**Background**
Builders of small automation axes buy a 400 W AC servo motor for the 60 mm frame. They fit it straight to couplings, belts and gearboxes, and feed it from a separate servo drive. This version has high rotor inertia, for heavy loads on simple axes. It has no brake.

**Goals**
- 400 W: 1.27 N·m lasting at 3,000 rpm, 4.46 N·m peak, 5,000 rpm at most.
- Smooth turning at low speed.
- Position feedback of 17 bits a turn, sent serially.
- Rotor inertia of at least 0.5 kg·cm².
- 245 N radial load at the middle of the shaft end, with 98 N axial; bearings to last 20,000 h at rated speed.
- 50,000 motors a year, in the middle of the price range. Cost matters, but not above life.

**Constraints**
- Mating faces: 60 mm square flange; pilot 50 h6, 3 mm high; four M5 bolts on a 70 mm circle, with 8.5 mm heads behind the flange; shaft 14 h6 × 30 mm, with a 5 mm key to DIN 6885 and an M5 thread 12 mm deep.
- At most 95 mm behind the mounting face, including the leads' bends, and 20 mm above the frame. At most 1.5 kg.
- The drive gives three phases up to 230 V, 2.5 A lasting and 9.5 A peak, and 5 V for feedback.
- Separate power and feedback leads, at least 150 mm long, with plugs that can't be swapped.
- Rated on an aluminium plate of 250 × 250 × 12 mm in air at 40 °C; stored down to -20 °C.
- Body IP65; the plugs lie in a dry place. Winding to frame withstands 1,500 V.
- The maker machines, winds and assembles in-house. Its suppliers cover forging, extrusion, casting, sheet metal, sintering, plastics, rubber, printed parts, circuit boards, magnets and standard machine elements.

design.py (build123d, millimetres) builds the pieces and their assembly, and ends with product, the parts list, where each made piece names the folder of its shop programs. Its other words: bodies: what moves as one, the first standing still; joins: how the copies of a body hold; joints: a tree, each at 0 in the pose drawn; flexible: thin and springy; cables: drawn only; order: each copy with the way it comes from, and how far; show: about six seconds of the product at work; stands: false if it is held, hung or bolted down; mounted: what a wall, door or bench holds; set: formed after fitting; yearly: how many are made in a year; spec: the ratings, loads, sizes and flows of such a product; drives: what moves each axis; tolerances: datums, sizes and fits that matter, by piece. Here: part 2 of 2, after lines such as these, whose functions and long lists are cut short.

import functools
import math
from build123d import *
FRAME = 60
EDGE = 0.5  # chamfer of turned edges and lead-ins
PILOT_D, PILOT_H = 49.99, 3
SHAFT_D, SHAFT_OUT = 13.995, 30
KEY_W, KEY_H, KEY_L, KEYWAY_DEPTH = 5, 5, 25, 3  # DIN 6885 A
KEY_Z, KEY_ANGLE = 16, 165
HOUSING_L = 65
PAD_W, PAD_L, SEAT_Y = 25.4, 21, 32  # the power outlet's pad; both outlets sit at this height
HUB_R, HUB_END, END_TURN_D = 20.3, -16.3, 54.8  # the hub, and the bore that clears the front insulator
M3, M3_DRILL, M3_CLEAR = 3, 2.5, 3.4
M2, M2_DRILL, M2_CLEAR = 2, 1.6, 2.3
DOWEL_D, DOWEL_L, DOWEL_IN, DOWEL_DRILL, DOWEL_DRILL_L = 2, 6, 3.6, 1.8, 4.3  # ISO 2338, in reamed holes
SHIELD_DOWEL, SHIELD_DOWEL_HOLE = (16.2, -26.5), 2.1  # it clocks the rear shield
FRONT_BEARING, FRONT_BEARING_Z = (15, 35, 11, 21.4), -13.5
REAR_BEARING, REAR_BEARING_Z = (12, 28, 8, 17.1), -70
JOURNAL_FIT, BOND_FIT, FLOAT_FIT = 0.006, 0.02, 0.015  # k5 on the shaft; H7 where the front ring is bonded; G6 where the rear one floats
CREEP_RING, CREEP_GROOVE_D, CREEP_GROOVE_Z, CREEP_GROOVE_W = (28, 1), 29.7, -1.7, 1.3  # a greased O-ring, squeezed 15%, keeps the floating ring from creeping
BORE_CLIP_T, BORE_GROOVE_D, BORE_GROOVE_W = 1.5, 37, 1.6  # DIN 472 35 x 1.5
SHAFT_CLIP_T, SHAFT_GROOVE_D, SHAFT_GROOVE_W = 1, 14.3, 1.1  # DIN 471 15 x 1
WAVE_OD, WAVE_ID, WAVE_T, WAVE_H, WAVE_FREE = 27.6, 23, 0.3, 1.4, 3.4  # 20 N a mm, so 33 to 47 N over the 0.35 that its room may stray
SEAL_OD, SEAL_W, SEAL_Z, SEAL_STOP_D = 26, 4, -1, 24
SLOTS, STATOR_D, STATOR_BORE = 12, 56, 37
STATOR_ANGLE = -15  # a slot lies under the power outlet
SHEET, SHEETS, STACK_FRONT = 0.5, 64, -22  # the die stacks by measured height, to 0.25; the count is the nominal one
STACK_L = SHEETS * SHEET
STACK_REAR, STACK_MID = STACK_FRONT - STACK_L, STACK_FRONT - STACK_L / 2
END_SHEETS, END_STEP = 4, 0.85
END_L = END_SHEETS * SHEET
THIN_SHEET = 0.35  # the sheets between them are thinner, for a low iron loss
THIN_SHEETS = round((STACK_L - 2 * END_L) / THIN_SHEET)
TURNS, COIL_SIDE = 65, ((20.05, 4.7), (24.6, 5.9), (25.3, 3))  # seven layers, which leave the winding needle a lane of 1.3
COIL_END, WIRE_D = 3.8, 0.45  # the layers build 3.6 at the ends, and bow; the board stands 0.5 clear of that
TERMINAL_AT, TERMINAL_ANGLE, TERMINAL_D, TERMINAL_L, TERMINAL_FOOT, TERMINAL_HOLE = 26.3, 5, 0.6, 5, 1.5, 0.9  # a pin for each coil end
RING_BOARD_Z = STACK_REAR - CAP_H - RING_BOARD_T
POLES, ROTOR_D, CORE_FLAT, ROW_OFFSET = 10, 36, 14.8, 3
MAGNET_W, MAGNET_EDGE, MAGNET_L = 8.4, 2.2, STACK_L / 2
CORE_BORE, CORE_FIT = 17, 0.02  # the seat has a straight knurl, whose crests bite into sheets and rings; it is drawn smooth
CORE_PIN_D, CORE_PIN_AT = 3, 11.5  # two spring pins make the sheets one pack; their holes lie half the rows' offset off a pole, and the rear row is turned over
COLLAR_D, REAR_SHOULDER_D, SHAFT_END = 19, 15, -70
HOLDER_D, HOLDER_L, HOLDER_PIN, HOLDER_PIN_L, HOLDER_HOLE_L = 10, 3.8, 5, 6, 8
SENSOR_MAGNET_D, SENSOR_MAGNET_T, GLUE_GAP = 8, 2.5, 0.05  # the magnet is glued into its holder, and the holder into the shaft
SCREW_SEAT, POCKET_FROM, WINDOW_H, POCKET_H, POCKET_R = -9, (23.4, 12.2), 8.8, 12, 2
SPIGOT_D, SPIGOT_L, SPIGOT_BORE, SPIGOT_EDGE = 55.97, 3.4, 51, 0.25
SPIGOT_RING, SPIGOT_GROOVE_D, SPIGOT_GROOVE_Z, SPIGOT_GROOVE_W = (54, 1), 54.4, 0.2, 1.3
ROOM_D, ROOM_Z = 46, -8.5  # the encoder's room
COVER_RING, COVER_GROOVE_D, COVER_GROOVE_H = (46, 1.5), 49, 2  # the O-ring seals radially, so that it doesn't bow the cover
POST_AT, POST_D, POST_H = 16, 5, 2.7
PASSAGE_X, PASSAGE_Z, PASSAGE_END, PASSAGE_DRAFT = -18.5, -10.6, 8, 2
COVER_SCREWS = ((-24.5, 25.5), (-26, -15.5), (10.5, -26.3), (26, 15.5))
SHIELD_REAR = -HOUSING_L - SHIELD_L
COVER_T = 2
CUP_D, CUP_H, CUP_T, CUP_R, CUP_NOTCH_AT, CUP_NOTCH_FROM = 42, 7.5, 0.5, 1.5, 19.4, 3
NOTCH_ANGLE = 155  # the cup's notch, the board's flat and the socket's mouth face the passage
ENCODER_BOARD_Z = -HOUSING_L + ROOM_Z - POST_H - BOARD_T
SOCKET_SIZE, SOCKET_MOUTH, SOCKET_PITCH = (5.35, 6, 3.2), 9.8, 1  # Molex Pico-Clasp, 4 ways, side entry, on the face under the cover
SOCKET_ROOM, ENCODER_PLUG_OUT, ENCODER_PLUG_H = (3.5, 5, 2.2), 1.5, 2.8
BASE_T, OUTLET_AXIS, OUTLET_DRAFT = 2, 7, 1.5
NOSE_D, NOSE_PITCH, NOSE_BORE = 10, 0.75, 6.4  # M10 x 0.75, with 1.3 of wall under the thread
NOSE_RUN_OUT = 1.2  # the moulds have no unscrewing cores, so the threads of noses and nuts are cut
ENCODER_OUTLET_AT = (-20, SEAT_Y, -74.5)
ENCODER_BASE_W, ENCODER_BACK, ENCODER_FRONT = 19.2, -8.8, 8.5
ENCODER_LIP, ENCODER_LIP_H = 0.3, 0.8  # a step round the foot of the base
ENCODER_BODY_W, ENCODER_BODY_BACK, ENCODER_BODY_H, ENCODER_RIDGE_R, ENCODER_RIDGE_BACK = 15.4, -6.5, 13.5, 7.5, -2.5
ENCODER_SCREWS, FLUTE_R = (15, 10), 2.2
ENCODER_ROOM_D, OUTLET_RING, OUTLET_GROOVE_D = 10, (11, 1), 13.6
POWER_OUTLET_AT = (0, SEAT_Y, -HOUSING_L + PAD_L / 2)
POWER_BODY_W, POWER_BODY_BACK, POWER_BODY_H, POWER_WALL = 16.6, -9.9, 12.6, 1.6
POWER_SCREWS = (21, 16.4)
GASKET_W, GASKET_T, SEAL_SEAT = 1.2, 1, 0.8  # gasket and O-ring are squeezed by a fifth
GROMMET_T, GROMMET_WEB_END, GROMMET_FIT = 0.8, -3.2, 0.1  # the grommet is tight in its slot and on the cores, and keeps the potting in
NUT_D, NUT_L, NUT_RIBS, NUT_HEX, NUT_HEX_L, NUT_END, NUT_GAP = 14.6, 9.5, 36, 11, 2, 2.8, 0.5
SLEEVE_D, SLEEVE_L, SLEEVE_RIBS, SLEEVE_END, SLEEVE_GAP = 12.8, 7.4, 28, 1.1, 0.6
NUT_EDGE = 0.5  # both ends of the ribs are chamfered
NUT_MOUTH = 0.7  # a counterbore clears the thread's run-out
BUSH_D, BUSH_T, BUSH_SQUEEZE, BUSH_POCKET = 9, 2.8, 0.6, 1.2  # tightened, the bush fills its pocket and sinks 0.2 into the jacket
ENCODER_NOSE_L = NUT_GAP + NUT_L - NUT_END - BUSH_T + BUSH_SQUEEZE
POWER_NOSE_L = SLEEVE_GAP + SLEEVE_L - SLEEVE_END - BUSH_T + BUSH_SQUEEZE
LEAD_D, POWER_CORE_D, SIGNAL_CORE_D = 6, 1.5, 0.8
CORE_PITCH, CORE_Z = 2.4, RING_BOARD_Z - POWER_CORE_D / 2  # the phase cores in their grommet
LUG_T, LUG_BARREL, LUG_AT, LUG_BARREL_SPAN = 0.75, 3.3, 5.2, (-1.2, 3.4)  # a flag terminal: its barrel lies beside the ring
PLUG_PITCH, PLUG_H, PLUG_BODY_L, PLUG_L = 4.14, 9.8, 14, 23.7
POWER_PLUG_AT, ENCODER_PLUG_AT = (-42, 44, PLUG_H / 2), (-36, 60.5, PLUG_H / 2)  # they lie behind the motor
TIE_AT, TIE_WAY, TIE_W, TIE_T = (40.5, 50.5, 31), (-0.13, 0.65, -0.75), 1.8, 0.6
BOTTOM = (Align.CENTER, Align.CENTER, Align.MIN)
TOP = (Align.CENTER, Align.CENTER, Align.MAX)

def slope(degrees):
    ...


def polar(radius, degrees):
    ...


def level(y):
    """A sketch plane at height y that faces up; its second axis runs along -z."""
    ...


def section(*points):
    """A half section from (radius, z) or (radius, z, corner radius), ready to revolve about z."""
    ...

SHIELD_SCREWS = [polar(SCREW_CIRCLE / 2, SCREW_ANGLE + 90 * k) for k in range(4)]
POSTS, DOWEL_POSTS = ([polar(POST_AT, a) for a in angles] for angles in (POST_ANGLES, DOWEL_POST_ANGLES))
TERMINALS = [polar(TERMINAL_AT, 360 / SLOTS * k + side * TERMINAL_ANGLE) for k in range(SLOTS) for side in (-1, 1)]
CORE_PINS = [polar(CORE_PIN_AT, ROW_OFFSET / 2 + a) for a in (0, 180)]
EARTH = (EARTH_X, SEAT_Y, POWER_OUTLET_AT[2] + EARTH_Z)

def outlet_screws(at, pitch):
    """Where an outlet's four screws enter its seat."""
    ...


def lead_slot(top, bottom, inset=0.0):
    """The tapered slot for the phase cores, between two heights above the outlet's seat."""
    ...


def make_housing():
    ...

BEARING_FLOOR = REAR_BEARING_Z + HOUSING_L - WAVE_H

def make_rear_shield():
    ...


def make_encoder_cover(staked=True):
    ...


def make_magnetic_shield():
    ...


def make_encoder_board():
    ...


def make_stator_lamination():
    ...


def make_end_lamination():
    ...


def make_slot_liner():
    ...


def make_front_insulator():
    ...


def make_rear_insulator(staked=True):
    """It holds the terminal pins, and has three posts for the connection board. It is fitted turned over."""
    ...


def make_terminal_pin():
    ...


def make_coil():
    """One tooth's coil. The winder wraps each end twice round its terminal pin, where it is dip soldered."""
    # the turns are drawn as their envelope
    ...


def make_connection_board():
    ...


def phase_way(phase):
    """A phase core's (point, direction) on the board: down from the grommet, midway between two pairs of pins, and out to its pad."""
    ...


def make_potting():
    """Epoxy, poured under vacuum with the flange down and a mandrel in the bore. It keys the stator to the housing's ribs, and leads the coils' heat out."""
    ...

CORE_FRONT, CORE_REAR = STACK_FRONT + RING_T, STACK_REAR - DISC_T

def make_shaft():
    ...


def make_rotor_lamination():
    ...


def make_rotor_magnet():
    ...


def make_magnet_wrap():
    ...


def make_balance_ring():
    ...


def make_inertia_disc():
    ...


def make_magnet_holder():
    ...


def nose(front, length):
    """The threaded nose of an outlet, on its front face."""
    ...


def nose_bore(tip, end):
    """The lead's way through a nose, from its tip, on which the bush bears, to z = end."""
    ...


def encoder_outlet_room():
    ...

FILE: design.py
def make_encoder_outlet():
    with BuildPart() as outlet:
        with BuildSketch(level(BASE_T)):
            with Locations((0, -ENCODER_BODY_BACK - 10)):
                RectangleRounded(ENCODER_BODY_W, 20, 1.5)
        extrude(amount=ENCODER_BODY_H - BASE_T, taper=OUTLET_DRAFT)
        fillet(outlet.faces().sort_by(Axis.Y)[-1].edges(), 0.8)
        with BuildSketch(Plane.XY.offset(ENCODER_RIDGE_BACK)):
            with Locations((0, OUTLET_AXIS)):
                Circle(ENCODER_RIDGE_R)
            with Locations((0, ENCODER_BODY_H - 0.3)):
                Rectangle(ENCODER_BODY_W, 4, align=(Align.CENTER, Align.MIN), mode=Mode.INTERSECT)
        extrude(amount=ENCODER_FRONT - ENCODER_RIDGE_BACK + 1)
        with BuildSketch(level(BASE_T)):
            with GridLocations(*ENCODER_SCREWS, 2, 2):
                Circle(FLUTE_R)  # flutes for the screws
        extrude(amount=ENCODER_BODY_H, taper=-1, mode=Mode.SUBTRACT)
        with BuildSketch(level(0)):
            with Locations((0, -ENCODER_BACK - 10)):
                RectangleRounded(ENCODER_BASE_W, 20, 2)
        extrude(amount=BASE_T, taper=2)
        with BuildSketch(level(0)):
            with Locations((0, -ENCODER_BACK - 10)):
                RectangleRounded(ENCODER_BASE_W + 2 * ENCODER_LIP, 20 + 2 * ENCODER_LIP, 2 + ENCODER_LIP)
        extrude(amount=ENCODER_LIP_H, taper=2)
        split(bisect_by=Plane.XY.offset(ENCODER_FRONT), keep=Keep.BOTTOM)
        add(nose(ENCODER_FRONT, ENCODER_NOSE_L))
        add(encoder_outlet_room(), mode=Mode.SUBTRACT)
        with BuildSketch(level(0)):
            with GridLocations(*ENCODER_SCREWS, 2, 2):
                Circle(M2_CLEAR / 2)
        extrude(amount=BASE_T, mode=Mode.SUBTRACT)
        add(nose_bore(ENCODER_FRONT + ENCODER_NOSE_L, 0), mode=Mode.SUBTRACT)
    return outlet.part


POWER_ROOM = (POWER_BODY_W - 2 * POWER_WALL, -2 * (POWER_BODY_BACK + POWER_WALL))


def power_outlet_room():
    with BuildPart(mode=Mode.PRIVATE) as room:
        with BuildSketch(level(0)):
            RectangleRounded(*POWER_ROOM, 1.3)
        extrude(amount=POWER_BODY_H - POWER_WALL, taper=OUTLET_DRAFT)
        with BuildSketch(level(0)):
            RectangleRounded(POWER_ROOM[0] + 2 * GASKET_W + 0.2, POWER_ROOM[1] + 2 * GASKET_W + 0.2, 1.4 + GASKET_W)  # seat of the gasket
        extrude(amount=SEAL_SEAT)
    return room.part


def make_power_outlet():
    front = PAD_L / 2
    with BuildPart() as outlet:
        with BuildSketch(level(BASE_T)):
            with Locations((0, -POWER_BODY_BACK - 13)):
                RectangleRounded(POWER_BODY_W, 26, 2.8)
        extrude(amount=POWER_BODY_H - BASE_T, taper=OUTLET_DRAFT)
        fillet(outlet.faces().sort_by(Axis.Y)[-1].edges(), 2)
        with BuildSketch(level(0)):
            with Locations((0, front - 13)):
                RectangleRounded(PAD_W, 26, 2)
        extrude(amount=BASE_T, taper=2)
        split(bisect_by=Plane.XY.offset(front), keep=Keep.BOTTOM)
        add(nose(front, POWER_NOSE_L))
        add(power_outlet_room(), mode=Mode.SUBTRACT)
        with BuildSketch(level(0)):
            with GridLocations(*POWER_SCREWS, 2, 2):
                Circle(M2_CLEAR / 2)
        extrude(amount=BASE_T, mode=Mode.SUBTRACT)
        add(nose_bore(front + POWER_NOSE_L, 0), mode=Mode.SUBTRACT)
    return outlet.part


def make_outlet_gasket():
    """A sealing bead, and a web that carries the grommet for the three phase cores. The pad stays bare for the earth lug."""
    with BuildPart() as gasket:
        with BuildSketch(level(0)):
            RectangleRounded(POWER_ROOM[0] + 2 * GASKET_W, POWER_ROOM[1] + 2 * GASKET_W, 1.3 + GASKET_W)
            RectangleRounded(*POWER_ROOM, 1.3, mode=Mode.SUBTRACT)
        extrude(amount=GASKET_T)
        fillet(gasket.faces().sort_by(Axis.Y)[0].edges() + gasket.faces().sort_by(Axis.Y)[-1].edges(), 0.45)
        with BuildSketch(level(0)):
            RectangleRounded(POWER_ROOM[0] + GASKET_W, POWER_ROOM[1] + GASKET_W, 1.3 + GASKET_W / 2)
            with Locations((0, -GROMMET_WEB_END)):
                Rectangle(PAD_W, PAD_L, align=(Align.CENTER, Align.MAX), mode=Mode.SUBTRACT)
        extrude(amount=GROMMET_T)
        add(lead_slot(0, STATOR_D / 2 - SEAT_Y - 1, -GROMMET_FIT))
        with Locations((0, -SEAT_Y, 0)):
            Cylinder(STATOR_D / 2, PAD_L, mode=Mode.SUBTRACT)
        with BuildSketch(level(GASKET_T)):
            with Locations((0, POWER_OUTLET_AT[2] - CORE_Z)):
                with GridLocations(CORE_PITCH, 1, 3, 1):
                    Circle((POWER_CORE_D - GROMMET_FIT) / 2)
        extrude(amount=-SEAT_Y / 2, mode=Mode.SUBTRACT)
    return gasket.part


def ribbed_nut(across, length, ribs, rib_h, end, tapped):
    """A cap nut for a nose, open at z = 0, with round ribs on a drafted barrel, and a pocket for the bush behind its thread."""
    root, floor, core, out = across / 2 - rib_h, length - end, (NOSE_D - NOSE_PITCH) / 2, across / 2
    with BuildPart() as nut:
        Cone(root, root - length * slope(0.6), length, align=BOTTOM)
        with PolarLocations(root - 0.05, ribs):
            Cone(rib_h + 0.05, rib_h + 0.05 - length * slope(0.6), length, align=BOTTOM)
        revolve(section((0, 0), (out - NUT_EDGE, 0), (out + NUT_EDGE, 2 * NUT_EDGE), (out + NUT_EDGE, length - 2 * NUT_EDGE), (out - NUT_EDGE - 0.1, length), (0, length)), Axis.Z, mode=Mode.INTERSECT)
        revolve(section((0, 0), (NOSE_D / 2 + 0.15, 0), (NOSE_D / 2 + 0.1, NUT_MOUTH), (core + 0.05, NUT_MOUTH + 0.3), (core, floor),
                        (NOSE_BORE / 2 + 0.05, floor), (NOSE_BORE / 2, length), (0, length)), Axis.Z, mode=Mode.SUBTRACT)
        if tapped:
            Cylinder(NOSE_D / 2, floor - BUSH_POCKET, align=BOTTOM, mode=Mode.SUBTRACT)
    return nut.part


def make_outlet_nut(tapped=True):
    barrel = ribbed_nut(NUT_D, NUT_L - NUT_HEX_L, NUT_RIBS, 0.4, NUT_END - NUT_HEX_L, tapped)
    with BuildPart() as nut:
        add(barrel)
        with BuildSketch(Plane.XY.offset(NUT_L - NUT_HEX_L)):
            RegularPolygon(NUT_HEX / 2, 6, major_radius=False, rotation=30)
        extrude(amount=NUT_HEX_L, taper=2)
        chamfer(nut.faces().sort_by(Axis.Z)[-1].edges(), 0.4)
        with Locations((0, 0, NUT_L)):
            Cone(NOSE_BORE / 2, NOSE_BORE / 2 - 0.06, NUT_HEX_L, align=TOP, mode=Mode.SUBTRACT)
    return nut.part


def make_outlet_sleeve(tapped=True):
    return ribbed_nut(SLEEVE_D, SLEEVE_L, SLEEVE_RIBS, 0.25, SLEEVE_END, tapped)


def make_cable_bush():
    with BuildPart() as bush:
        revolve(section((LEAD_D / 2, 0), (BUSH_D / 2, 0), (BUSH_D / 2, BUSH_T - 0.3), (BUSH_D / 2 - 0.3, BUSH_T), (LEAD_D / 2, BUSH_T)), Axis.Z)
    return bush.part


# ---------------------------------------------------------------- bought parts


def make_bearing_ring(sizes, outer):
    # the row of balls is drawn as a bead on the inner ring that runs in the outer ring's groove
    bore, outside, width, middle = sizes
    with BuildPart() as ring:
        Cylinder((outside if outer else middle) / 2, width, align=BOTTOM)
        if outer:
            chamfer(ring.edges().filter_by(GeomType.CIRCLE), 0.3)
        Hole((middle if outer else bore) / 2)
        with Locations((0, 0, width / 2)):
            Torus(middle / 2, width / 8, mode=Mode.SUBTRACT if outer else Mode.ADD)
    return ring.part


def make_bore_circlip():
    outer, lug, wide, hole, gap = BORE_GROOVE_D / 2, 5.4, 3.4, 2.5, 6.8
    reach, across = outer - lug + hole, gap / 2 + hole
    turn = math.asin(across / reach)
    with BuildPart() as ring:
        with BuildSketch() as flat:
            Circle(outer + wide)
            with Locations((0, -0.2 * wide)):
                Circle(outer - 0.8 * wide, mode=Mode.SUBTRACT)
            with Locations(Rot(0, 0, math.degrees(turn)) * Pos(-gap / 4, -outer)):
                Rectangle(2 * hole + gap / 2, 2 * lug)
            mirror(about=Plane.YZ)
            Circle(outer, mode=Mode.INTERSECT)
            Rectangle(gap, 2 * outer, align=(Align.CENTER, Align.MAX), mode=Mode.SUBTRACT)
            fillet(flat.vertices(), 0.2 * wide)
            with Locations(*[(side * across, -reach * math.cos(turn)) for side in (-1, 1)]):
                Circle(hole / 2, mode=Mode.SUBTRACT)
        extrude(amount=BORE_CLIP_T)
    return ring.part


def make_shaft_circlip():
    inner, lug, wide, hole, lug_w, gap = SHAFT_GROOVE_D / 2, 3.6, 2.2, 1.7, 3.4, 3.3
    across = (gap + lug_w) / 2
    with BuildPart() as ring:
        with BuildSketch() as flat:
            with Locations((0, 0.2 * wide)):
                Circle(inner + 0.8 * wide)
            with Locations((-across, -0.6 * inner), (across, -0.6 * inner)):
                Rectangle(lug_w, inner + lug, align=(Align.CENTER, Align.MAX))
            Circle(inner + lug, mode=Mode.INTERSECT)
            Circle(inner, mode=Mode.SUBTRACT)
            Rectangle(gap, inner + 2 * lug, align=(Align.CENTER, Align.MAX), mode=Mode.SUBTRACT)
            fillet(flat.vertices(), 0.15 * wide)
            down = math.sqrt((inner + lug - hole) ** 2 - across**2)
            with Locations((-across, -down), (across, -down)):
                Circle(hole / 2, mode=Mode.SUBTRACT)
        extrude(amount=SHAFT_CLIP_T)
    return ring.part


def make_wave_washer():
    wave = (WAVE_H - WAVE_T) / 2
    rims = [Edge.make_spline([(*polar(d / 2, a), wave + wave * math.cos(math.radians(3 * a))) for a in range(0, 360, 10)], periodic=True) for d in (WAVE_ID, WAVE_OD)]
    with BuildPart() as washer:
        extrude(Face.make_surface_from_curves(*rims), amount=WAVE_T, dir=(0, 0, 1))
    return washer.part


def make_oil_seal():
    """Its open side, with the sealing lip and the garter spring, is at the top and faces the load. The dust lip is at z = 0, with grease between the two."""
    r, out = (FRONT_BEARING[0] + JOURNAL_FIT) / 2, SEAL_OD / 2
    with BuildPart() as seal:
        revolve(section((out - 0.3, SEAL_W), (out, SEAL_W - 0.4), (out, 0.3), (out - 0.3, 0), (r + 0.8, 0), (r, 0.2), (r, 0.4), (r + 0.8, 0.9), (r, 2.5), (r + 0.8, 3.4), (r + 1.5, 3.4),
                        (r + 2, 2.9), (r + 2, 2.1), (r + 1.4, 1.7), (r + 1.6, 1.2), (out - 1.4, 1.2), (out - 1.4, SEAL_W)), Axis.Z)
    return seal.part


def make_dowel():
    with BuildPart() as dowel:
        Cylinder(DOWEL_D / 2, DOWEL_L, align=BOTTOM)
        chamfer(dowel.edges().filter_by(GeomType.CIRCLE), 0.2)
    return dowel.part


def make_core_pin():
    with BuildPart() as pin:
        Cylinder(CORE_PIN_D / 2, STACK_L, align=BOTTOM)
        chamfer(pin.edges().filter_by(GeomType.CIRCLE), 0.25)
        Hole(CORE_PIN_D / 2 - 0.6)
        Box(CORE_PIN_D, 0.4, STACK_L, align=(Align.MIN, Align.CENTER, Align.MIN), mode=Mode.SUBTRACT)
    return pin.part


def make_key():
    with BuildPart() as key:
        with BuildSketch():
            SlotOverall(KEY_L, KEY_W)
        extrude(amount=KEY_H)
        chamfer(key.faces().sort_by(Axis.Z)[0].edges() + key.faces().sort_by(Axis.Z)[-1].edges(), 0.3)
    return key.part


def make_o_ring(bore, cord):
    with BuildPart() as ring:
        Torus((bore + cord) / 2, cord / 2)
    return ring.part


def make_encoder_magnet():
    with BuildPart() as magnet:
        Cylinder(SENSOR_MAGNET_D / 2, SENSOR_MAGNET_T, align=BOTTOM)
        chamfer(magnet.edges().filter_by(GeomType.CIRCLE), 0.2)
    return magnet.part


def make_cap_screw(d, length, head, socket):
    with BuildPart() as screw:
        revolve(section((0, -length), (0.38 * d, -length), (d / 2, 0.12 * d - length), (d / 2, 0), (head / 2, 0), (head / 2, 0.9 * d), (head / 2 - 0.1 * d, d), (0, d)), Axis.Z)
        with BuildSketch(Plane.XY.offset(d)):
            RegularPolygon(socket / 2, 6, major_radius=False)
        extrude(amount=-0.55 * d, mode=Mode.SUBTRACT)
    return screw.part


def make_pan_screw(d, length, head):
    high = 0.8 * d
    with BuildPart() as screw:
        revolve(section((0, -length), (0.38 * d, -length), (d / 2, 0.12 * d - length), (d / 2, 0), (head / 2, 0), (head / 2, high, 0.55 * high), (0, high)), Axis.Z)
        with BuildSketch(Plane.XY.offset(high)):
            Rectangle(d, 0.22 * d)
            Rectangle(0.22 * d, d)
        extrude(amount=-0.55 * high, mode=Mode.SUBTRACT)
    return screw.part


def make_earth_lug():
    first, last = LUG_BARREL_SPAN
    with BuildPart() as lug:
        with BuildSketch():
            Circle(2.85)
            with Locations((0, first)):
                Rectangle(LUG_AT, 2.85 - first, align=Align.MIN)
            Circle(1.6, mode=Mode.SUBTRACT)
        extrude(amount=LUG_T)
        with BuildSketch(Plane.XZ.offset(-last)):
            with Locations((LUG_AT, LUG_BARREL / 2)):
                Circle(LUG_BARREL / 2)
                Circle(LUG_BARREL / 2 - LUG_T, mode=Mode.SUBTRACT)
        extrude(amount=last - first)
    return lug.part


def make_encoder_socket():
    """Its mouth is at x = 0 and faces +x."""
    with BuildPart() as socket:
        Box(*SOCKET_SIZE, align=(Align.MAX, Align.CENTER, Align.MIN))
        with Locations((0, 0, SOCKET_SIZE[2] / 2)):
            Box(*SOCKET_ROOM, align=(Align.MAX, Align.CENTER, Align.CENTER), mode=Mode.SUBTRACT)
    return socket.part


def make_board_plug():
    with BuildPart() as plug:
        Box(*SOCKET_ROOM, align=(Align.MAX, Align.CENTER, Align.CENTER))
        Box(ENCODER_PLUG_OUT, SOCKET_ROOM[1], ENCODER_PLUG_H, align=(Align.MIN, Align.CENTER, Align.CENTER))
        with BuildSketch(Plane.YZ.offset(ENCODER_PLUG_OUT)):
            with GridLocations(SOCKET_PITCH, 1, 4, 1):
                Rectangle(SIGNAL_CORE_D, 1.1)
        extrude(amount=-1, mode=Mode.SUBTRACT)
    return plug.part


def make_lead_plug(columns):
    """The wires enter at x = 0; two rows of contacts stand in silos toward -x, under a latch."""
    with BuildPart() as plug:
        with BuildSketch(Plane.YZ):
            RectangleRounded(PLUG_H + (columns - 2) * PLUG_PITCH, PLUG_H, 0.6)
        extrude(amount=-PLUG_BODY_L)
        with BuildSketch(Plane.YZ):
            with GridLocations(PLUG_PITCH, PLUG_PITCH, columns, 2):
                Circle(1.85)
            with Locations(((columns - 1) * PLUG_PITCH / 2, PLUG_PITCH / 2)):
                Rectangle(3.7, 3.7)  # the square silo keys the plug
        extrude(amount=-PLUG_L)
        with BuildSketch(Plane.XZ):
            top = PLUG_H / 2
            Polygon((-19, top + 0.4), (-17.5, top + 0.4), (-17.5, top + 1.2), (-12, top + 1.2), (-12, top - 0.5), (-10.5, top - 0.5),
                    (-10.5, top + 1.2), (-4, top + 2), (-4, top + 3), (-20.5, top + 2.2), align=None)
        extrude(amount=1.7, both=True)
        for x, deep in ((0, -3), (-PLUG_L, 8)):
            with BuildSketch(Plane.YZ.offset(x)):
                with GridLocations(PLUG_PITCH, PLUG_PITCH, columns, 2):
                    Circle(1.2)
            extrude(amount=deep, mode=Mode.SUBTRACT)
    return plug.part


def make_cable_tie():
    with BuildPart() as tie:
        Cylinder(LEAD_D / 2 + TIE_T, TIE_W)
        with Locations((LEAD_D / 2 + 1.3, 0, 0)):
            Box(2.6, 3.6, 3.4)
        Hole(LEAD_D / 2 - 0.15)  # drawn tight into the jacket
    return tie.part


# ---------------------------------------------------------------- assembly

MOTOR = Plane((0, 0, FRAME / 2), x_dir=(0, 1, 0), z_dir=(1, 0, 0)).location
OVER, UPRIGHT = Rot(180, 0, 0), Rot(-90, 0, 0)  # a piece's z toward the rear, or up


def at(z, angle=0.0):
    """On the axis at z, turned by angle."""
    return MOTOR * Pos(0, 0, z) * Rot(0, 0, angle)


def row_angle(row):
    return KEY_ANGLE + ROW_OFFSET * row


def rotor_sheet(k):
    """The sheets of the rear row are turned over, which offsets their ribs on the same two pins."""
    row = 2 * k // SHEETS
    return at(STACK_FRONT - SHEET * k, row_angle(row)) * (OVER if row else Pos(0, 0, -SHEET))


SHIELD = at(-HOUSING_L)
ENCODER_OUTLET, POWER_OUTLET = MOTOR * Pos(ENCODER_OUTLET_AT), MOTOR * Pos(POWER_OUTLET_AT)
LUG = MOTOR * Pos(EARTH) * UPRIGHT
OUTLET_SCREWS = outlet_screws(ENCODER_OUTLET_AT, ENCODER_SCREWS) + outlet_screws(POWER_OUTLET_AT, POWER_SCREWS)
SOCKET = at(ENCODER_BOARD_Z, NOTCH_ANGLE) * Pos(SOCKET_MOUTH, 0, 0) * OVER
REAR_CAP = at(STACK_REAR, STATOR_ANGLE) * OVER
STACK = [at(STACK_FRONT - END_L - THIN_SHEET * (k + 1), STATOR_ANGLE) for k in range(THIN_SHEETS)]
STACK_ENDS = [at(z - SHEET * (k + 1), STATOR_ANGLE) for z in (STACK_FRONT, STACK_REAR + END_L) for k in range(END_SHEETS)]

if __name__ == "__main__":
    stator_lamination, end_lamination, rotor_lamination = make_stator_lamination(), make_end_lamination(), make_rotor_lamination()
    slot_liner, coil, terminal_pin, core_pin, dowel = make_slot_liner(), make_coil(), make_terminal_pin(), make_core_pin(), make_dowel()
    rotor_magnet, cable_bush = make_rotor_magnet(), make_cable_bush()
    shield_screw, cover_screw = make_cap_screw(M3, 16, 5.5, 2.5), make_pan_screw(M3, 8, 5.6)
    small_screw = make_pan_screw(M2, 5, 4)
    assembly = Compound(children=[
        MOTOR * make_housing(),  # Housing-1
        SHIELD * make_rear_shield(),  # Rear shield-1
        at(SHIELD_REAR) * make_encoder_cover(),  # Encoder cover-1
        at(SHIELD_REAR, NOTCH_ANGLE) * make_magnetic_shield(),  # Magnetic shield-1
        *[place * stator_lamination for place in STACK],  # Stator lamination
        *[place * end_lamination for place in STACK_ENDS],  # End lamination
        *[at(STACK_MID, STATOR_ANGLE + 360 / SLOTS * (k + 0.5)) * slot_liner for k in range(SLOTS)],  # Slot liner
        at(STACK_FRONT, STATOR_ANGLE) * make_front_insulator(),  # Front insulator-1
        REAR_CAP * make_rear_insulator(),  # Rear insulator-1
        *[REAR_CAP * Pos(x, -y, TERMINAL_FOOT) * terminal_pin for x, y in TERMINALS],  # Terminal pin
        *[at(STACK_MID, STATOR_ANGLE + 360 / SLOTS * k) * coil for k in range(SLOTS)],  # Stator coil
        at(RING_BOARD_Z, STATOR_ANGLE) * make_connection_board(),  # Connection board-1
        MOTOR * make_potting(),  # Potting-1
        at(0, KEY_ANGLE) * make_shaft(),  # Shaft-1
        at(KEY_Z, KEY_ANGLE) * Pos(SHAFT_D / 2 - KEYWAY_DEPTH, 0, 0) * Rot(0, 90, 0) * make_key(),  # Key-1
        at(STACK_FRONT) * make_balance_ring(),  # Balance ring-1
        *[rotor_sheet(k) * rotor_lamination for k in range(SHEETS)],  # Rotor lamination
        *[at(STACK_REAR, KEY_ANGLE) * Pos(x, y, 0) * Rot(0, 0, 180 * k) * core_pin for k, (x, y) in enumerate(CORE_PINS)],  # Core pin
        at(CORE_REAR) * make_inertia_disc(),  # Inertia disc-1
        *[at(STACK_FRONT - MAGNET_L * (row + 1), row_angle(row) + 360 / POLES * k) * Pos(CORE_FLAT, 0, 0) * rotor_magnet for row in (0, 1) for k in range(POLES)],  # Rotor magnet
        at(STACK_REAR) * make_magnet_wrap(),  # Magnet wrap-1
        at(FRONT_BEARING_Z) * make_bearing_ring(FRONT_BEARING, True),  # Front bearing outer ring-1
        at(FRONT_BEARING_Z) * make_bearing_ring(FRONT_BEARING, False),  # Front bearing inner ring-1
        at(REAR_BEARING_Z) * make_bearing_ring(REAR_BEARING, True),  # Rear bearing outer ring-1
        at(REAR_BEARING_Z) * make_bearing_ring(REAR_BEARING, False),  # Rear bearing inner ring-1
        at(FRONT_BEARING_Z - BORE_CLIP_T) * make_bore_circlip(),  # Bore circlip-1
        at(FRONT_BEARING_Z + FRONT_BEARING[2]) * make_shaft_circlip(),  # Shaft circlip-1
        at(REAR_BEARING_Z - WAVE_H) * make_wave_washer(),  # Wave washer-1
        at(SEAL_Z) * make_oil_seal(),  # Oil seal-1
        at(SPIGOT_GROOVE_Z + SPIGOT_GROOVE_W / 2 - HOUSING_L) * make_o_ring(*SPIGOT_RING),  # Housing O-ring-1
        at(CREEP_GROOVE_Z + CREEP_GROOVE_W / 2 - HOUSING_L) * make_o_ring(*CREEP_RING),  # Bearing O-ring-1
        at(SHIELD_REAR + COVER_GROOVE_H / 2) * make_o_ring(*COVER_RING),  # Cover O-ring-1
        SHIELD * Pos(*SHIELD_DOWEL, DOWEL_IN - DOWEL_L) * dowel,  # Dowel-1
        *[SHIELD * Pos(x, y, ROOM_Z - POST_H + DOWEL_IN - DOWEL_L) * dowel for x, y in DOWEL_POSTS],  # Dowel
        *[SHIELD * Pos(x, y, SCREW_SEAT) * OVER * shield_screw for x, y in SHIELD_SCREWS],  # Shield screw with thread lock
        *[at(SHIELD_REAR - COVER_T) * Pos(x, y, 0) * OVER * cover_screw for x, y in COVER_SCREWS],  # Cover screw with thread lock
        LUG * make_earth_lug(),  # Earth lug-1
        LUG * Pos(0, 0, LUG_T) * make_pan_screw(M3, 4, 5.6),  # Earth screw with thread lock-1
        at(SHAFT_END) * make_magnet_holder(),  # Magnet holder-1
        at(SHAFT_END - HOLDER_L) * make_encoder_magnet(),  # Encoder magnet-1
        at(ENCODER_BOARD_Z, NOTCH_ANGLE) * make_encoder_board(),  # Encoder board-1
        SOCKET * make_encoder_socket(),  # Encoder socket-1
        SOCKET * Pos(0, 0, SOCKET_SIZE[2] / 2) * make_board_plug(),  # Board plug-1
        *[at(ENCODER_BOARD_Z) * Pos(x, y, 0) * OVER * small_screw for x, y in POSTS],  # Board screw with thread lock
        ENCODER_OUTLET * make_encoder_outlet(),  # Encoder outlet-1
        ENCODER_OUTLET * Pos(0, SEAL_SEAT / 2, 0) * UPRIGHT * make_o_ring(*OUTLET_RING),  # Outlet O-ring-1
        ENCODER_OUTLET * Pos(0, OUTLET_AXIS, ENCODER_FRONT + ENCODER_NOSE_L) * cable_bush,  # Cable bush-1
        ENCODER_OUTLET * Pos(0, OUTLET_AXIS, ENCODER_FRONT + NUT_GAP) * make_outlet_nut(),  # Outlet nut-1
        POWER_OUTLET * make_power_outlet(),  # Power outlet-1
        POWER_OUTLET * make_outlet_gasket(),  # Outlet gasket-1
        POWER_OUTLET * Pos(0, OUTLET_AXIS, PAD_L / 2 + POWER_NOSE_L) * cable_bush,  # Cable bush-2
        POWER_OUTLET * Pos(0, OUTLET_AXIS, PAD_L / 2 + SLEEVE_GAP) * make_outlet_sleeve(),  # Outlet sleeve-1
        *[MOTOR * Pos(x, y + BASE_T, z) * UPRIGHT * small_screw for x, y, z in OUTLET_SCREWS],  # Outlet screw with thread lock
        Pos(POWER_PLUG_AT) * make_lead_plug(2),  # Power plug-1
        Pos(ENCODER_PLUG_AT) * make_lead_plug(3),  # Encoder plug-1
        Plane(TIE_AT, x_dir=(0, -TIE_WAY[2], TIE_WAY[1]), z_dir=TIE_WAY).location * make_cable_tie(),  # Cable tie-1
    ])


# ---------------------------------------------------------------- product


def copies(name, count):
    return [f"{name}-{k + 1}" for k in range(count)]


def point(place, p, way):
    """A point of a cable and its direction there, both given in the frame of place."""
    origin = (place * Pos(p)).position
    return ["stator", [round(v, 2) for v in origin], [round(v, 3) for v in ((place * Pos(Vector(p) + Vector(way))).position - origin).normalized()]]


def free_run(points, first, last):
    """The points of a lead that hangs free; at each it runs parallel to the line through its neighbours."""
    line = [first, *points, last]
    return [point(Pos(), p, Vector(after) - Vector(before)) for before, p, after in zip(line, line[1:], line[2:])]


JACKET_BACK = 14  # the jacket ends so far from its plug
POWER_ARCH = [(-22, 1, 69), (-10, 4, 68.5), (2, 9, 65), (14, 16.5, 58), (26.5, 20.5, 45), (31.5, 27.5, 34), (29.5, 38.5, 25), (20, 49, 19.5), (6, 52, 15.5), (-12, 46.5, 8.5)]
ENCODER_ARCH = [(-42, -19.5, 70), (-28, -17, 71.5), (-11, -10, 73), (3, -2, 71.5), (17, 10, 67.5), (30.5, 24, 59), (40, 39, 46), TIE_AT,
                (35, 59.5, 22), (23.5, 64, 16), (8, 64.5, 13), (-7, 61, 8)]


def lead(outlet, inside, mouth, arch, plug):
    end = (plug[0] + JACKET_BACK, plug[1], plug[2])
    start = point(outlet, (0, OUTLET_AXIS, mouth), (0, 0, 1))
    run = free_run(arch, start[1], end)
    run = [point(Pos(), TIE_AT, TIE_WAY) if p == TIE_AT else r for p, r in zip(arch, run)]
    return {"d": LEAD_D, "finish": "black plastic", "through": [point(outlet, (0, OUTLET_AXIS, inside), (0, 0, 1)), start, *run, point(Pos(), end, (-1, 0, 0))]}

def plug_core(plug, d, colour, side, up):
    """A core from the end of the jacket into its contact."""
    return {"d": d, "finish": f"{colour} plastic", "through": [point(Pos(plug), (JACKET_BACK, side * 0.55 * d, up * 0.55 * d), (-1, 0, 0)),
                                                            point(Pos(plug), (1, side * PLUG_PITCH / 2, up * PLUG_PITCH / 2), (-1, 0, 0)),
                                                            point(Pos(plug), (-2.5, side * PLUG_PITCH / 2, up * PLUG_PITCH / 2), (-1, 0, 0))]}


POWER_JACKET_END, ENCODER_JACKET_END = 11, 4
IN_JACKET = 0.8  # each power core lies so far beside, and above or below, the lead's axis


def phase_core(colour, phase, side, up):
    # its stripped end is bent into its hole in the board and soldered; it is drawn lying on the pad
    way, bend = phase_way(phase), 3.2 * POWER_CORE_D
    x, height = way[0][0][0], SEAT_Y + OUTLET_AXIS + IN_JACKET
    return {"d": POWER_CORE_D, "finish": f"{colour} plastic", "through": [
        point(POWER_OUTLET, (side * IN_JACKET, OUTLET_AXIS + up * IN_JACKET, POWER_JACKET_END), (0, 0, -1)),
        point(MOTOR, (x, height, CORE_Z + bend), (0, 0, -1)), point(MOTOR, (x, height - bend, CORE_Z), (0, -1, 0)), *[point(MOTOR, *p) for p in way]]}


def earth_core():
    """It ends under the outlet, and never enters the motor."""
    first, last = LUG_BARREL_SPAN
    return {"d": POWER_CORE_D, "finish": "green plastic", "through": [
        point(POWER_OUTLET, (IN_JACKET, OUTLET_AXIS - IN_JACKET, POWER_JACKET_END), (0, 0, -1)), point(POWER_OUTLET, (1.6, OUTLET_AXIS - 2.3, 7), (0.3, -0.8, -1)),
        point(LUG, (LUG_AT, first, LUG_BARREL / 2), (0, 1, 0)), point(LUG, (LUG_AT, last - 1, LUG_BARREL / 2), (0, 1, 0))]}


def signal_core(colour, k):
    """The core of the socket's pin k + 1: down the passage, through the cup's notch and past the board's flat."""
    side, up = (0.5 if k // 2 else -0.5), (0.5 if k % 2 else -0.5)
    pin, height = (k - 1.5) * SOCKET_PITCH, SOCKET_SIZE[2] / 2
    return {"d": SIGNAL_CORE_D, "finish": f"{colour} plastic", "through": [
        point(ENCODER_OUTLET, (side, OUTLET_AXIS + up, ENCODER_JACKET_END), (0, 0, -1)),
        point(SHIELD, (PASSAGE_X + side, SEAT_Y, PASSAGE_Z - up), (0, -1, 0)), point(SHIELD, (PASSAGE_X + pin, PASSAGE_END + 8, PASSAGE_Z), (0, -1, 0)),
        point(SOCKET, (CUP_NOTCH_AT - SOCKET_MOUTH - 1, pin + 0.8, 0.2), (-1, -0.4, 0.45)),
        point(SOCKET, (ENCODER_PLUG_OUT + 1.5, pin, height), (-1, 0, 0)), point(SOCKET, (ENCODER_PLUG_OUT - 0.8, pin, height), (-1, 0, 0))]}


END_COPIES = copies("End lamination", 2 * END_SHEETS)
STATOR_SHEETS = END_COPIES[:END_SHEETS] + copies("Stator lamination", THIN_SHEETS) + END_COPIES[END_SHEETS:]
ROTOR_SHEETS, PACK_PINS, PINS = copies("Rotor lamination", SHEETS), copies("Core pin", 2), copies("Terminal pin", 2 * SLOTS)
LINERS, COILS, MAGNETS = copies("Slot liner", SLOTS), copies("Stator coil", SLOTS), copies("Rotor magnet", 2 * POLES)
FRONT, REAR, UP = [1, 0, 0], [-1, 0, 0], [0, 0, 1]


def put(names, way=None, travel=None, **more):
    step = {"put": [names] if isinstance(names, str) else names, **more}
    return {**step, "from": way, "travel": travel} if way else step


def nose_thread(front, length):
    return [{"male": True, "d": NOSE_D, "pitch": NOSE_PITCH, "from": [0, OUTLET_AXIS, front + NOSE_RUN_OUT], "to": [0, OUTLET_AXIS, front + length]}]


def nut_thread(length):
    return [{"male": False, "d": NOSE_D, "pitch": NOSE_PITCH, "from": [0, 0, NUT_MOUTH], "to": [0, 0, length]}]


BLACK = "#1b1b1b plastic"

product = {
    "name": "AC servo motor, 400 W, 60 mm frame",
    "yearly": 50000,
    "pieces": {
        "Housing": {"folder": "housing", "material": "aluminium A380", "finish": "matt aluminium"},
        "Rear shield": {"folder": "rear_shield", "material": "aluminium A380", "finish": "#151515 paint"},
        "Encoder cover": {"folder": "encoder_cover", "material": "PA6-GF30 V0", "finish": "#151515 plastic", "set": True},
        "Magnetic shield": {"folder": "magnetic_shield", "material": "steel DC01", "finish": "zinc steel"},
        "Stator lamination": {"folder": "stator_lamination", "material": "electrical steel M270-35A", "finish": "grey steel"},
        "End lamination": {"folder": "end_lamination", "material": "electrical steel M400-50A", "finish": "grey steel"},
        "Slot liner": {"folder": "slot_liner", "material": "PET", "finish": "white plastic", "flexible": True},
        "Front insulator": {"folder": "front_insulator", "material": "PPS-GF40", "finish": "#e8e0c8 plastic"},
        "Rear insulator": {"folder": "rear_insulator", "material": "PPS-GF40", "finish": "#e8e0c8 plastic", "set": True},
        "Terminal pin": {"bought": f"barbed bobbin terminal pin {TERMINAL_D} x {TERMINAL_L}, tinned copper-clad steel", "material": "steel, tinned", "finish": "tin", "grams": 0.011},
        "Stator coil": {"bought": f"enamelled copper wire {WIRE_D} mm, class F, {TURNS} turns", "material": "copper", "finish": "copper", "grams": 8.3},
        "Connection board": {"folder": "connection_board", "material": "FR4", "finish": "green plastic"},
        "Potting": {"bought": "filled epoxy potting resin, class F, UL 94 V0, 20 kV a mm, 0.8 W/mK, cured at 90 C", "material": "epoxy resin", "finish": "#2a2622 plastic", "grams": 40},
        "Shaft": {"folder": "shaft", "material": "steel C45", "finish": "bright steel"},
        "Key": {"bought": "parallel key DIN6885 A 5 x 5 x 25, steel C45", "material": "steel C45", "finish": "#77746f steel", "grams": 4.7},
        "Balance ring": {"folder": "balance_ring", "material": "brass C360", "finish": "brass"},
        "Rotor lamination": {"folder": "rotor_lamination", "material": "electrical steel M400-50A", "finish": "grey steel"},
        "Core pin": {"bought": f"slotted spring pin ISO 8752 {CORE_PIN_D} x {STACK_L:g}, heavy duty", "material": "spring steel", "finish": "blackened spring steel", "grams": 1.1},
        "Inertia disc": {"folder": "inertia_disc", "material": "brass C360", "finish": "brass"},
        "Rotor magnet": {"bought": "neodymium arc magnet N48SH 16 x 8.4 x 3.2, nickel plated", "material": "neodymium", "finish": "nickel", "grams": 2.9},
        "Magnet wrap": {"bought": "resin-bonded glass banding tape 0.15 mm", "material": "glass fibre tape", "finish": "#d8c890 plastic", "grams": 1},
        "Front bearing outer ring": {"bought": "BEARING 6202"},
        "Front bearing inner ring": {"bought": "BEARING 6202"},
        "Rear bearing outer ring": {"bought": "BEARING 6001"},
        "Rear bearing inner ring": {"bought": "BEARING 6001"},
        "Bore circlip": {"bought": "bore circlip DIN 472 35 x 1.5, groove 37 x 1.6", "material": "spring steel", "finish": "blackened spring steel", "grams": 3.3},
        "Shaft circlip": {"bought": "shaft circlip DIN 471 15 x 1, groove 14.3 x 1.1", "material": "spring steel", "finish": "blackened spring steel", "grams": 0.7},
        "Wave washer": {"bought": f"wave spring washer for bearing 6001, {WAVE_OD} x {WAVE_ID} x {WAVE_T}, {WAVE_FREE} free, 40 N at {WAVE_H}",
                        "material": "spring steel", "finish": "bright steel", "grams": 0.43, "flexible": True},
        "Oil seal": {"bought": "rotary shaft seal 15 x 26 x 4, type AS with two lips, greased, FKM", "material": "rubber FKM", "finish": "black rubber", "grams": 3.2},
        "Housing O-ring": {"bought": "ORING 54x1", "material": "rubber FKM"},
        "Bearing O-ring": {"bought": "ORING 28x1", "material": "rubber FKM"},
        "Cover O-ring": {"bought": "ORING 46x1.5", "material": "rubber FKM"},
        "Outlet O-ring": {"bought": "ORING 11x1", "material": "rubber FKM"},
        "Dowel": {"bought": "ISO2338 2x6"},
        "Shield screw with thread lock": {"bought": "ISO4762 M3x16", "finish": "blackened steel"},
        "Cover screw with thread lock": {"bought": "ISO7045 M3x8", "finish": "blackened steel"},
        "Earth lug": {"bought": "bare crimp flag ring terminal M3, 0.5-1.5 mm2", "material": "copper, tinned", "finish": "tin", "grams": 0.42},
        "Earth screw with thread lock": {"bought": "ISO7045 M3x4"},
        "Magnet holder": {"folder": "magnet_holder", "material": "brass C360", "finish": "brass"},
        "Encoder magnet": {"bought": "neodymium disc magnet N35SH 8 x 2.5, magnetised across its diameter", "material": "neodymium", "finish": "nickel", "grams": 0.95},
        "Encoder board": {"folder": "encoder_board", "material": "FR4", "finish": "green plastic"},
        "Encoder socket": {"bought": "Molex Pico-Clasp socket 202396-0407, 4 ways, 50 V 1 A, 105 C", "material": "polyamide", "finish": "white plastic", "grams": 0.2},
        "Board plug": {"bought": "Molex Pico-Clasp plug, 4 ways with crimp contacts, keyed and latched, 50 V 1 A, 105 C", "material": "PBT", "finish": "white plastic", "grams": 0.1},
        "Board screw with thread lock": {"bought": "ISO7045 M2x5"},
        "Encoder outlet": {"folder": "encoder_outlet", "material": "PBT-GF30 V0", "finish": BLACK, "threads": nose_thread(ENCODER_FRONT, ENCODER_NOSE_L)},
        "Power outlet": {"folder": "power_outlet", "material": "PBT-GF30 V0", "finish": BLACK, "threads": nose_thread(PAD_L / 2, POWER_NOSE_L)},
        "Outlet nut": {"folder": "outlet_nut", "material": "PBT-GF30 V0", "finish": BLACK, "threads": nut_thread(NUT_L - NUT_END - BUSH_POCKET)},
        "Outlet sleeve": {"folder": "outlet_sleeve", "material": "PBT-GF30 V0", "finish": BLACK, "threads": nut_thread(SLEEVE_L - SLEEVE_END - BUSH_POCKET)},
        "Cable bush": {"folder": "cable_bush", "material": "rubber FKM", "finish": "black rubber"},
        "Outlet gasket": {"folder": "outlet_gasket", "material": "rubber FKM", "finish": "black rubber"},
        "Outlet screw with thread lock": {"bought": "ISO7045 M2x5", "finish": "blackened steel"},
        "Power plug": {"bought": "Mini-Universal MATE-N-LOK plug, 4 ways with crimp contacts, keyed, 600 V 9 A", "material": "PA66", "finish": "white plastic", "grams": 2.5},
        "Encoder plug": {"bought": "Mini-Universal MATE-N-LOK plug, 6 ways with crimp contacts, keyed, 600 V 9 A", "material": "PA66", "finish": "white plastic", "grams": 3.2},
        "Cable tie": {"bought": "miniature cable tie 1.8 x 71, nylon, 36 N", "material": "PA66", "finish": "#b4b4b4 plastic", "grams": 0.1, "flexible": True},
    },
    "bodies": {
        "stator": ["Housing-1"],
        "rotor": ["Shaft-1", "Key-1", "Balance ring-1", "Inertia disc-1", *ROTOR_SHEETS, *PACK_PINS, *MAGNETS, "Magnet wrap-1", "Front bearing inner ring-1", "Rear bearing inner ring-1",
                  "Shaft circlip-1", "Magnet holder-1", "Encoder magnet-1"],
    },
    "joins": [
        # six seams run along the grooves in the stack's back; then the housing is shrunk on
        *[[a, b, "weld"] for a, b in zip(STATOR_SHEETS, STATOR_SHEETS[1:])],
        *[[sheet, "Housing-1", "press"] for sheet in STATOR_SHEETS],
        # the potting bonds insulators, liners and coils to the stack and the housing
        ["Front insulator-1", STATOR_SHEETS[0], "glue"],
        ["Rear insulator-1", STATOR_SHEETS[-1], "glue"],
        *[[liner, c, "glue"] for liner, c in zip(LINERS, COILS)],
        *[["Potting-1", part, "glue"] for part in ("Housing-1", "Connection board-1", *COILS)],
        # each coil is wound round its tooth and both insulators, and ends on two pins, over which the board drops
        *[[c, cap, "tie"] for c in COILS for cap in ("Front insulator-1", "Rear insulator-1")],
        *[[pin, "Rear insulator-1", "press"] for pin in PINS],
        *[[pin, part, "solder"] for k, pin in enumerate(PINS) for part in (COILS[k // 2], "Connection board-1")],
        ["Rear insulator-1", "Connection board-1", "stake"],
        *[[part, "Shaft-1", "press"] for part in ("Balance ring-1", *ROTOR_SHEETS, "Inertia disc-1", "Front bearing inner ring-1", "Rear bearing inner ring-1")],
        *[[pin, sheet, "press"] for pin in PACK_PINS for sheet in (ROTOR_SHEETS[0], ROTOR_SHEETS[-1])],
        ["Key-1", "Shaft-1", "press"],  # tight in its P9 keyway; both are drawn 5 wide
        *[[magnet, ROTOR_SHEETS[SHEETS // 4 + SHEETS // 2 * (k // POLES)], "glue"] for k, magnet in enumerate(MAGNETS)],
        *[["Magnet wrap-1", magnet, "glue"] for magnet in MAGNETS],
        ["Encoder magnet-1", "Magnet holder-1", "glue"],
        ["Magnet holder-1", "Shaft-1", "glue"],
        # the front outer ring is bonded against its shoulder (retaining compound for 175 C), with the circlip behind it; the rear one floats against the wave washer
        ["Front bearing outer ring-1", "Housing-1", "glue"],
        ["Bore circlip-1", "Housing-1", "snap"],
        ["Shaft circlip-1", "Shaft-1", "snap"],
        ["Oil seal-1", "Housing-1", "press"],
        ["Dowel-1", "Housing-1", "press"],
        *[[dowel, "Rear shield-1", "press"] for dowel in ("Dowel-2", "Dowel-3")],
        ["Encoder cover-1", "Magnetic shield-1", "stake"],
        ["Encoder socket-1", "Encoder board-1", "solder"],
        ["Board plug-1", "Encoder socket-1", "press"],  # it is pushed in, and held by a latch that isn't drawn
    ],
    "joints": [{"name": "shaft", "type": "hinge", "on": "stator", "moves": "rotor", "at": [0, 0, FRAME / 2], "axis": [1, 0, 0]}],
    # At the shaft, 1.27 N m at 2.1 A cold and 2.25 A hot, and 4.46 N m at 8.5 A hot; 5,000 rpm at most, where the back-EMF is 190 V.
    # Bolted to an aluminium plate of 250 x 250 x 12 in air of 40 C, the rated load (70 W lost) takes the housing to about 105 C, the potted coils to 135 C
    # and the encoder to 100 C. The insulation is class F (155 C) throughout, and is tested at 1,800 V; the drive's overload trip limits the peaks.
    "drives": [{"joint": "shaft", "by": ["Stator coil-1", "Rotor magnet-1"], "rated": 1.27, "peak": 4.46, "speed": 30000, "brake": False}],
    # Supply, both rails from the servo drive, which stands in the machine's cabinet, holds the fuse and the overload trip, and is cut off by the stop circuit:
    #   motor rail, three phases, up to 230 V, 2.25 A lasting and 8.5 A at peak: power plug, power lead (4 x 0.5 mm2, FEP cores for 200 C in a TPE jacket for 125 C),
    #     cores U (red), V (white) and W (black) to the connection board and the twelve coils in star; earth (green) to the lug on the housing's bare pad;
    #     the rear shield is earthed by its bare face and four screws
    #   encoder rail, 5 V, 0.1 A: encoder plug, encoder lead (2 x 2 x 0.08 mm2, screened, 125 C), board plug, encoder board;
    #     5 V (red), 0 V (black) and the RS-485 pair (blue, yellow) to the drive's encoder input; the screen's drain (grey) is earthed at the drive alone
    #   there is no brake, fan, temperature sensor or stop button
    "cables": [
        lead(POWER_OUTLET, POWER_JACKET_END, PAD_L / 2 + SLEEVE_GAP + SLEEVE_L + 1, POWER_ARCH, POWER_PLUG_AT),
        lead(ENCODER_OUTLET, ENCODER_JACKET_END, ENCODER_FRONT + NUT_GAP + NUT_L + 1, ENCODER_ARCH, ENCODER_PLUG_AT),
        phase_core("red", 0, 1, 1), phase_core("white", 1, -1, 1), phase_core("black", 2, -1, -1), earth_core(),
        *[signal_core(colour, k) for k, colour in enumerate(("red", "black", "blue", "yellow"))],
        *[plug_core(POWER_PLUG_AT, POWER_CORE_D, *core) for core in (("red", 1, 1), ("white", -1, 1), ("black", 1, -1), ("green", -1, -1))],
        *[plug_core(ENCODER_PLUG_AT, SIGNAL_CORE_D, *core) for core in (("red", 2, 1), ("black", 2, -1), ("blue", 0, 1), ("yellow", 0, -1), ("grey", -2, -1))],
    ],
    # Both leads come as harnesses, with nut or sleeve, bush, outlet and seal threaded on. The phase cores are soldered while the housing is open, and the
    # outlet slides up the lead once the earth lug is screwed down. The encoder lead's plug drops through the passage, and is plugged in under the cover.
    # The O-rings are fitted with silicone grease, and the oil seal over a sleeve. With the board on its dowels, the sensor calibrates itself and the zero is stored.
    "order": [
        {"group": "wound stator", "steps": [
            put(STATOR_SHEETS[0]), *[put(sheet, REAR, 2) for sheet in STATOR_SHEETS[1:]],
            put("Front insulator-1", FRONT, 6), put(LINERS, REAR, 36), put("Rear insulator-1", REAR, 6), put(PINS, REAR, 6),
            put(COILS, in_place="wound"), put("Connection board-1", REAR, 6)]},
        {"group": "rotor core", "steps": [
            put(ROTOR_SHEETS[0]), *[put(sheet, REAR, 2) for sheet in ROTOR_SHEETS[1:]], put(PACK_PINS, REAR, 34)]},
        {"group": "magnet rotor", "steps": [
            put("Shaft-1"), put("Balance ring-1", REAR, 54), put("@rotor core", REAR, 50), put("Inertia disc-1", REAR, 18),
            *[put(magnet, [0, *polar(1, row_angle(k // POLES) + 360 / POLES * k)], 6) for k, magnet in enumerate(MAGNETS)],
            put("Magnet wrap-1", in_place="wound"), put(["Rear bearing inner ring-1", "Rear bearing outer ring-1"], REAR, 12),
            put("Magnet holder-1", REAR, 8), put("Encoder magnet-1", REAR, 4)]},
        {"group": "shield", "steps": [
            put("Rear shield-1"), put(["Dowel-2", "Dowel-3"], REAR, 11), put("Wave washer-1", FRONT, 11), put("Bearing O-ring-1", FRONT, 6), put("Housing O-ring-1", FRONT, 4)]},
        {"group": "encoder", "steps": [put("Encoder board-1"), put("Encoder socket-1", REAR, 4)]},
        {"group": "cover", "steps": [put("Encoder cover-1"), put("Magnetic shield-1", FRONT, 9), put("Cover O-ring-1", FRONT, 9)]},
        put("Housing-1"), put("Dowel-1", REAR, 6), put("@wound stator", REAR, 52),
        put("Outlet gasket-1", UP, 6), put("Earth lug-1", UP, 6), put("Earth screw with thread lock-1", UP, 8),
        put("Power outlet-1", UP, 6), put(copies("Outlet screw with thread lock", 8)[4:], UP, 17), put("Cable bush-2", FRONT, 4), put("Outlet sleeve-1", FRONT, 9),
        put("Potting-1", in_place="poured"),
        put(["Front bearing outer ring-1", "Front bearing inner ring-1"], REAR, 66), put("Bore circlip-1", REAR, 55),
        put("@magnet rotor", REAR, 98), put("Shaft circlip-1", FRONT, 35),
        put("@shield", REAR, 16), put(copies("Shield screw with thread lock", 4), REAR, 26), put("Oil seal-1", FRONT, 33),
        put("Outlet O-ring-1", UP, 4), put("Encoder outlet-1", UP, 6), put(copies("Outlet screw with thread lock", 4), UP, 19),
        put("Cable bush-1", FRONT, 4), put("Outlet nut-1", FRONT, 9),
        put("@encoder", REAR, 9), put(copies("Board screw with thread lock", 3), REAR, 11), put("Board plug-1", [0, *polar(1, NOTCH_ANGLE)], 5),
        put("@cover", REAR, 9), put(copies("Cover screw with thread lock", 4), REAR, 10),
        put("Key-1", [0, *polar(1, KEY_ANGLE)], 6), put(["Power plug-1", "Encoder plug-1"], UP, 15), put("Cable tie-1", in_place="tied"),
    ],
    "show": [
        {"move": {"shaft": 90}, "seconds": 0.6}, {"move": {"shaft": 180}, "seconds": 0.6}, {"move": {"shaft": -180}, "seconds": 1.2},
        {"move": {"shaft": 1260}, "seconds": 2.6, "steady": True}, {"move": {"shaft": 1440}, "seconds": 1},
    ],
    "tolerances": {
        "Housing": {"general": "ISO 2768-mK", "datums": [[0, -28, 0], [0, PILOT_D / 2, PILOT_H / 2]], "features": [
            {"at": [0, PILOT_D / 2, PILOT_H / 2], "size": [-0.006, 0.01], "ra": 1.6},
            {"at": [0, (FRONT_BEARING[1] + BOND_FIT) / 2, FRONT_BEARING_Z + 5], "size": [-0.02, 0.005], "position": 0.04, "ra": 1.6},
            {"at": [0, -STATOR_D / 2, STACK_MID], "size": "H6", "position": 0.04, "ra": 1.6},
            {"at": [0, FRONT_BEARING[1] / 2 - 2, FRONT_BEARING_Z + FRONT_BEARING[2]], "place": 0.04},
            {"at": [0, BORE_GROOVE_D / 2 - EDGE, FRONT_BEARING_Z - BORE_GROOVE_W], "place": 0.04},
            {"at": [0, -(STATOR_D + END_TURN_D) / 4, STACK_FRONT], "place": 0.05},
            {"at": [0, 1 - FRAME / 2, -HOUSING_L], "place": 0.05}]},
        "Rear shield": {"general": "ISO 2768-mK", "datums": [[0, 1 - FRAME / 2, 0], [0, -SPIGOT_D / 2, SPIGOT_L - 1]], "features": [
            {"at": [0, -SPIGOT_D / 2, SPIGOT_L - 1], "size": "js6", "ra": 1.6},
            {"at": [0, (REAR_BEARING[1] + FLOAT_FIT) / 2, 1], "size": "js6", "position": 0.02, "ra": 0.8},
            {"at": [0, WAVE_ID / 2 + 1, BEARING_FLOOR], "place": 0.05},
            {"at": [0, 1 - SPIGOT_D / 2, SPIGOT_L], "place": 0.05},
            {"at": [POSTS[0][0] + POST_D / 3, POSTS[0][1], ROOM_Z - POST_H], "place": 0.05},
            *[{"at": [x, y, ROOM_Z - POST_H + 1], "d": DOWEL_D, "size": "JS7", "position": 0.05} for x, y in DOWEL_POSTS]]},
        "Shaft": {"general": "ISO 2768-mK", "datums": [[0, COLLAR_D / 2 - 1, FRONT_BEARING_Z], [0, (FRONT_BEARING[0] + JOURNAL_FIT) / 2, FRONT_BEARING_Z + 5]], "features": [
            {"at": [0, SHAFT_D / 2, KEY_Z], "size": [-0.006, 0.005], "position": 0.02, "ra": 0.8},
            {"at": [0, (FRONT_BEARING[0] + JOURNAL_FIT) / 2, FRONT_BEARING_Z + 5], "size": "js5", "ra": 0.4},
            {"at": [0, (REAR_BEARING[0] + JOURNAL_FIT) / 2, REAR_BEARING_Z + 4], "size": "js5", "position": 0.02, "ra": 0.4},
            {"at": [0, (CORE_BORE + CORE_FIT) / 2, STACK_MID], "size": "js8", "position": 0.04},
            {"at": [0, SHAFT_GROOVE_D / 2 + 0.2, FRONT_BEARING_Z + FRONT_BEARING[2] + SHAFT_GROOVE_W], "place": 0.05},
            {"at": [0, REAR_SHOULDER_D / 2 - EDGE, REAR_BEARING_Z + REAR_BEARING[2]], "place": 0.05},
            {"at": [0, HOLDER_D / 2 - EDGE, SHAFT_END], "place": 0.1}]}},
    "stands": False,
    "mounted": ["Housing-1"],
    "spec": {"grams": 1300, "volts": 230, "watts": 400, "ip": 65, "rpm": 3000,
             "mates": [["Housing-1", "PCD 70"], ["Shaft-1", "M5"]],
             "loads": [{"on": "Shaft-1", "newtons": 245, "way": [0, 0, -1], "at": [SHAFT_OUT / 2, 0, FRAME / 2]},
                       {"on": "Shaft-1", "newtons": 98, "way": REAR, "at": [SHAFT_OUT, 0, FRAME / 2]},
                       {"joint": "shaft", "newton_metres": 4.46}]},
}
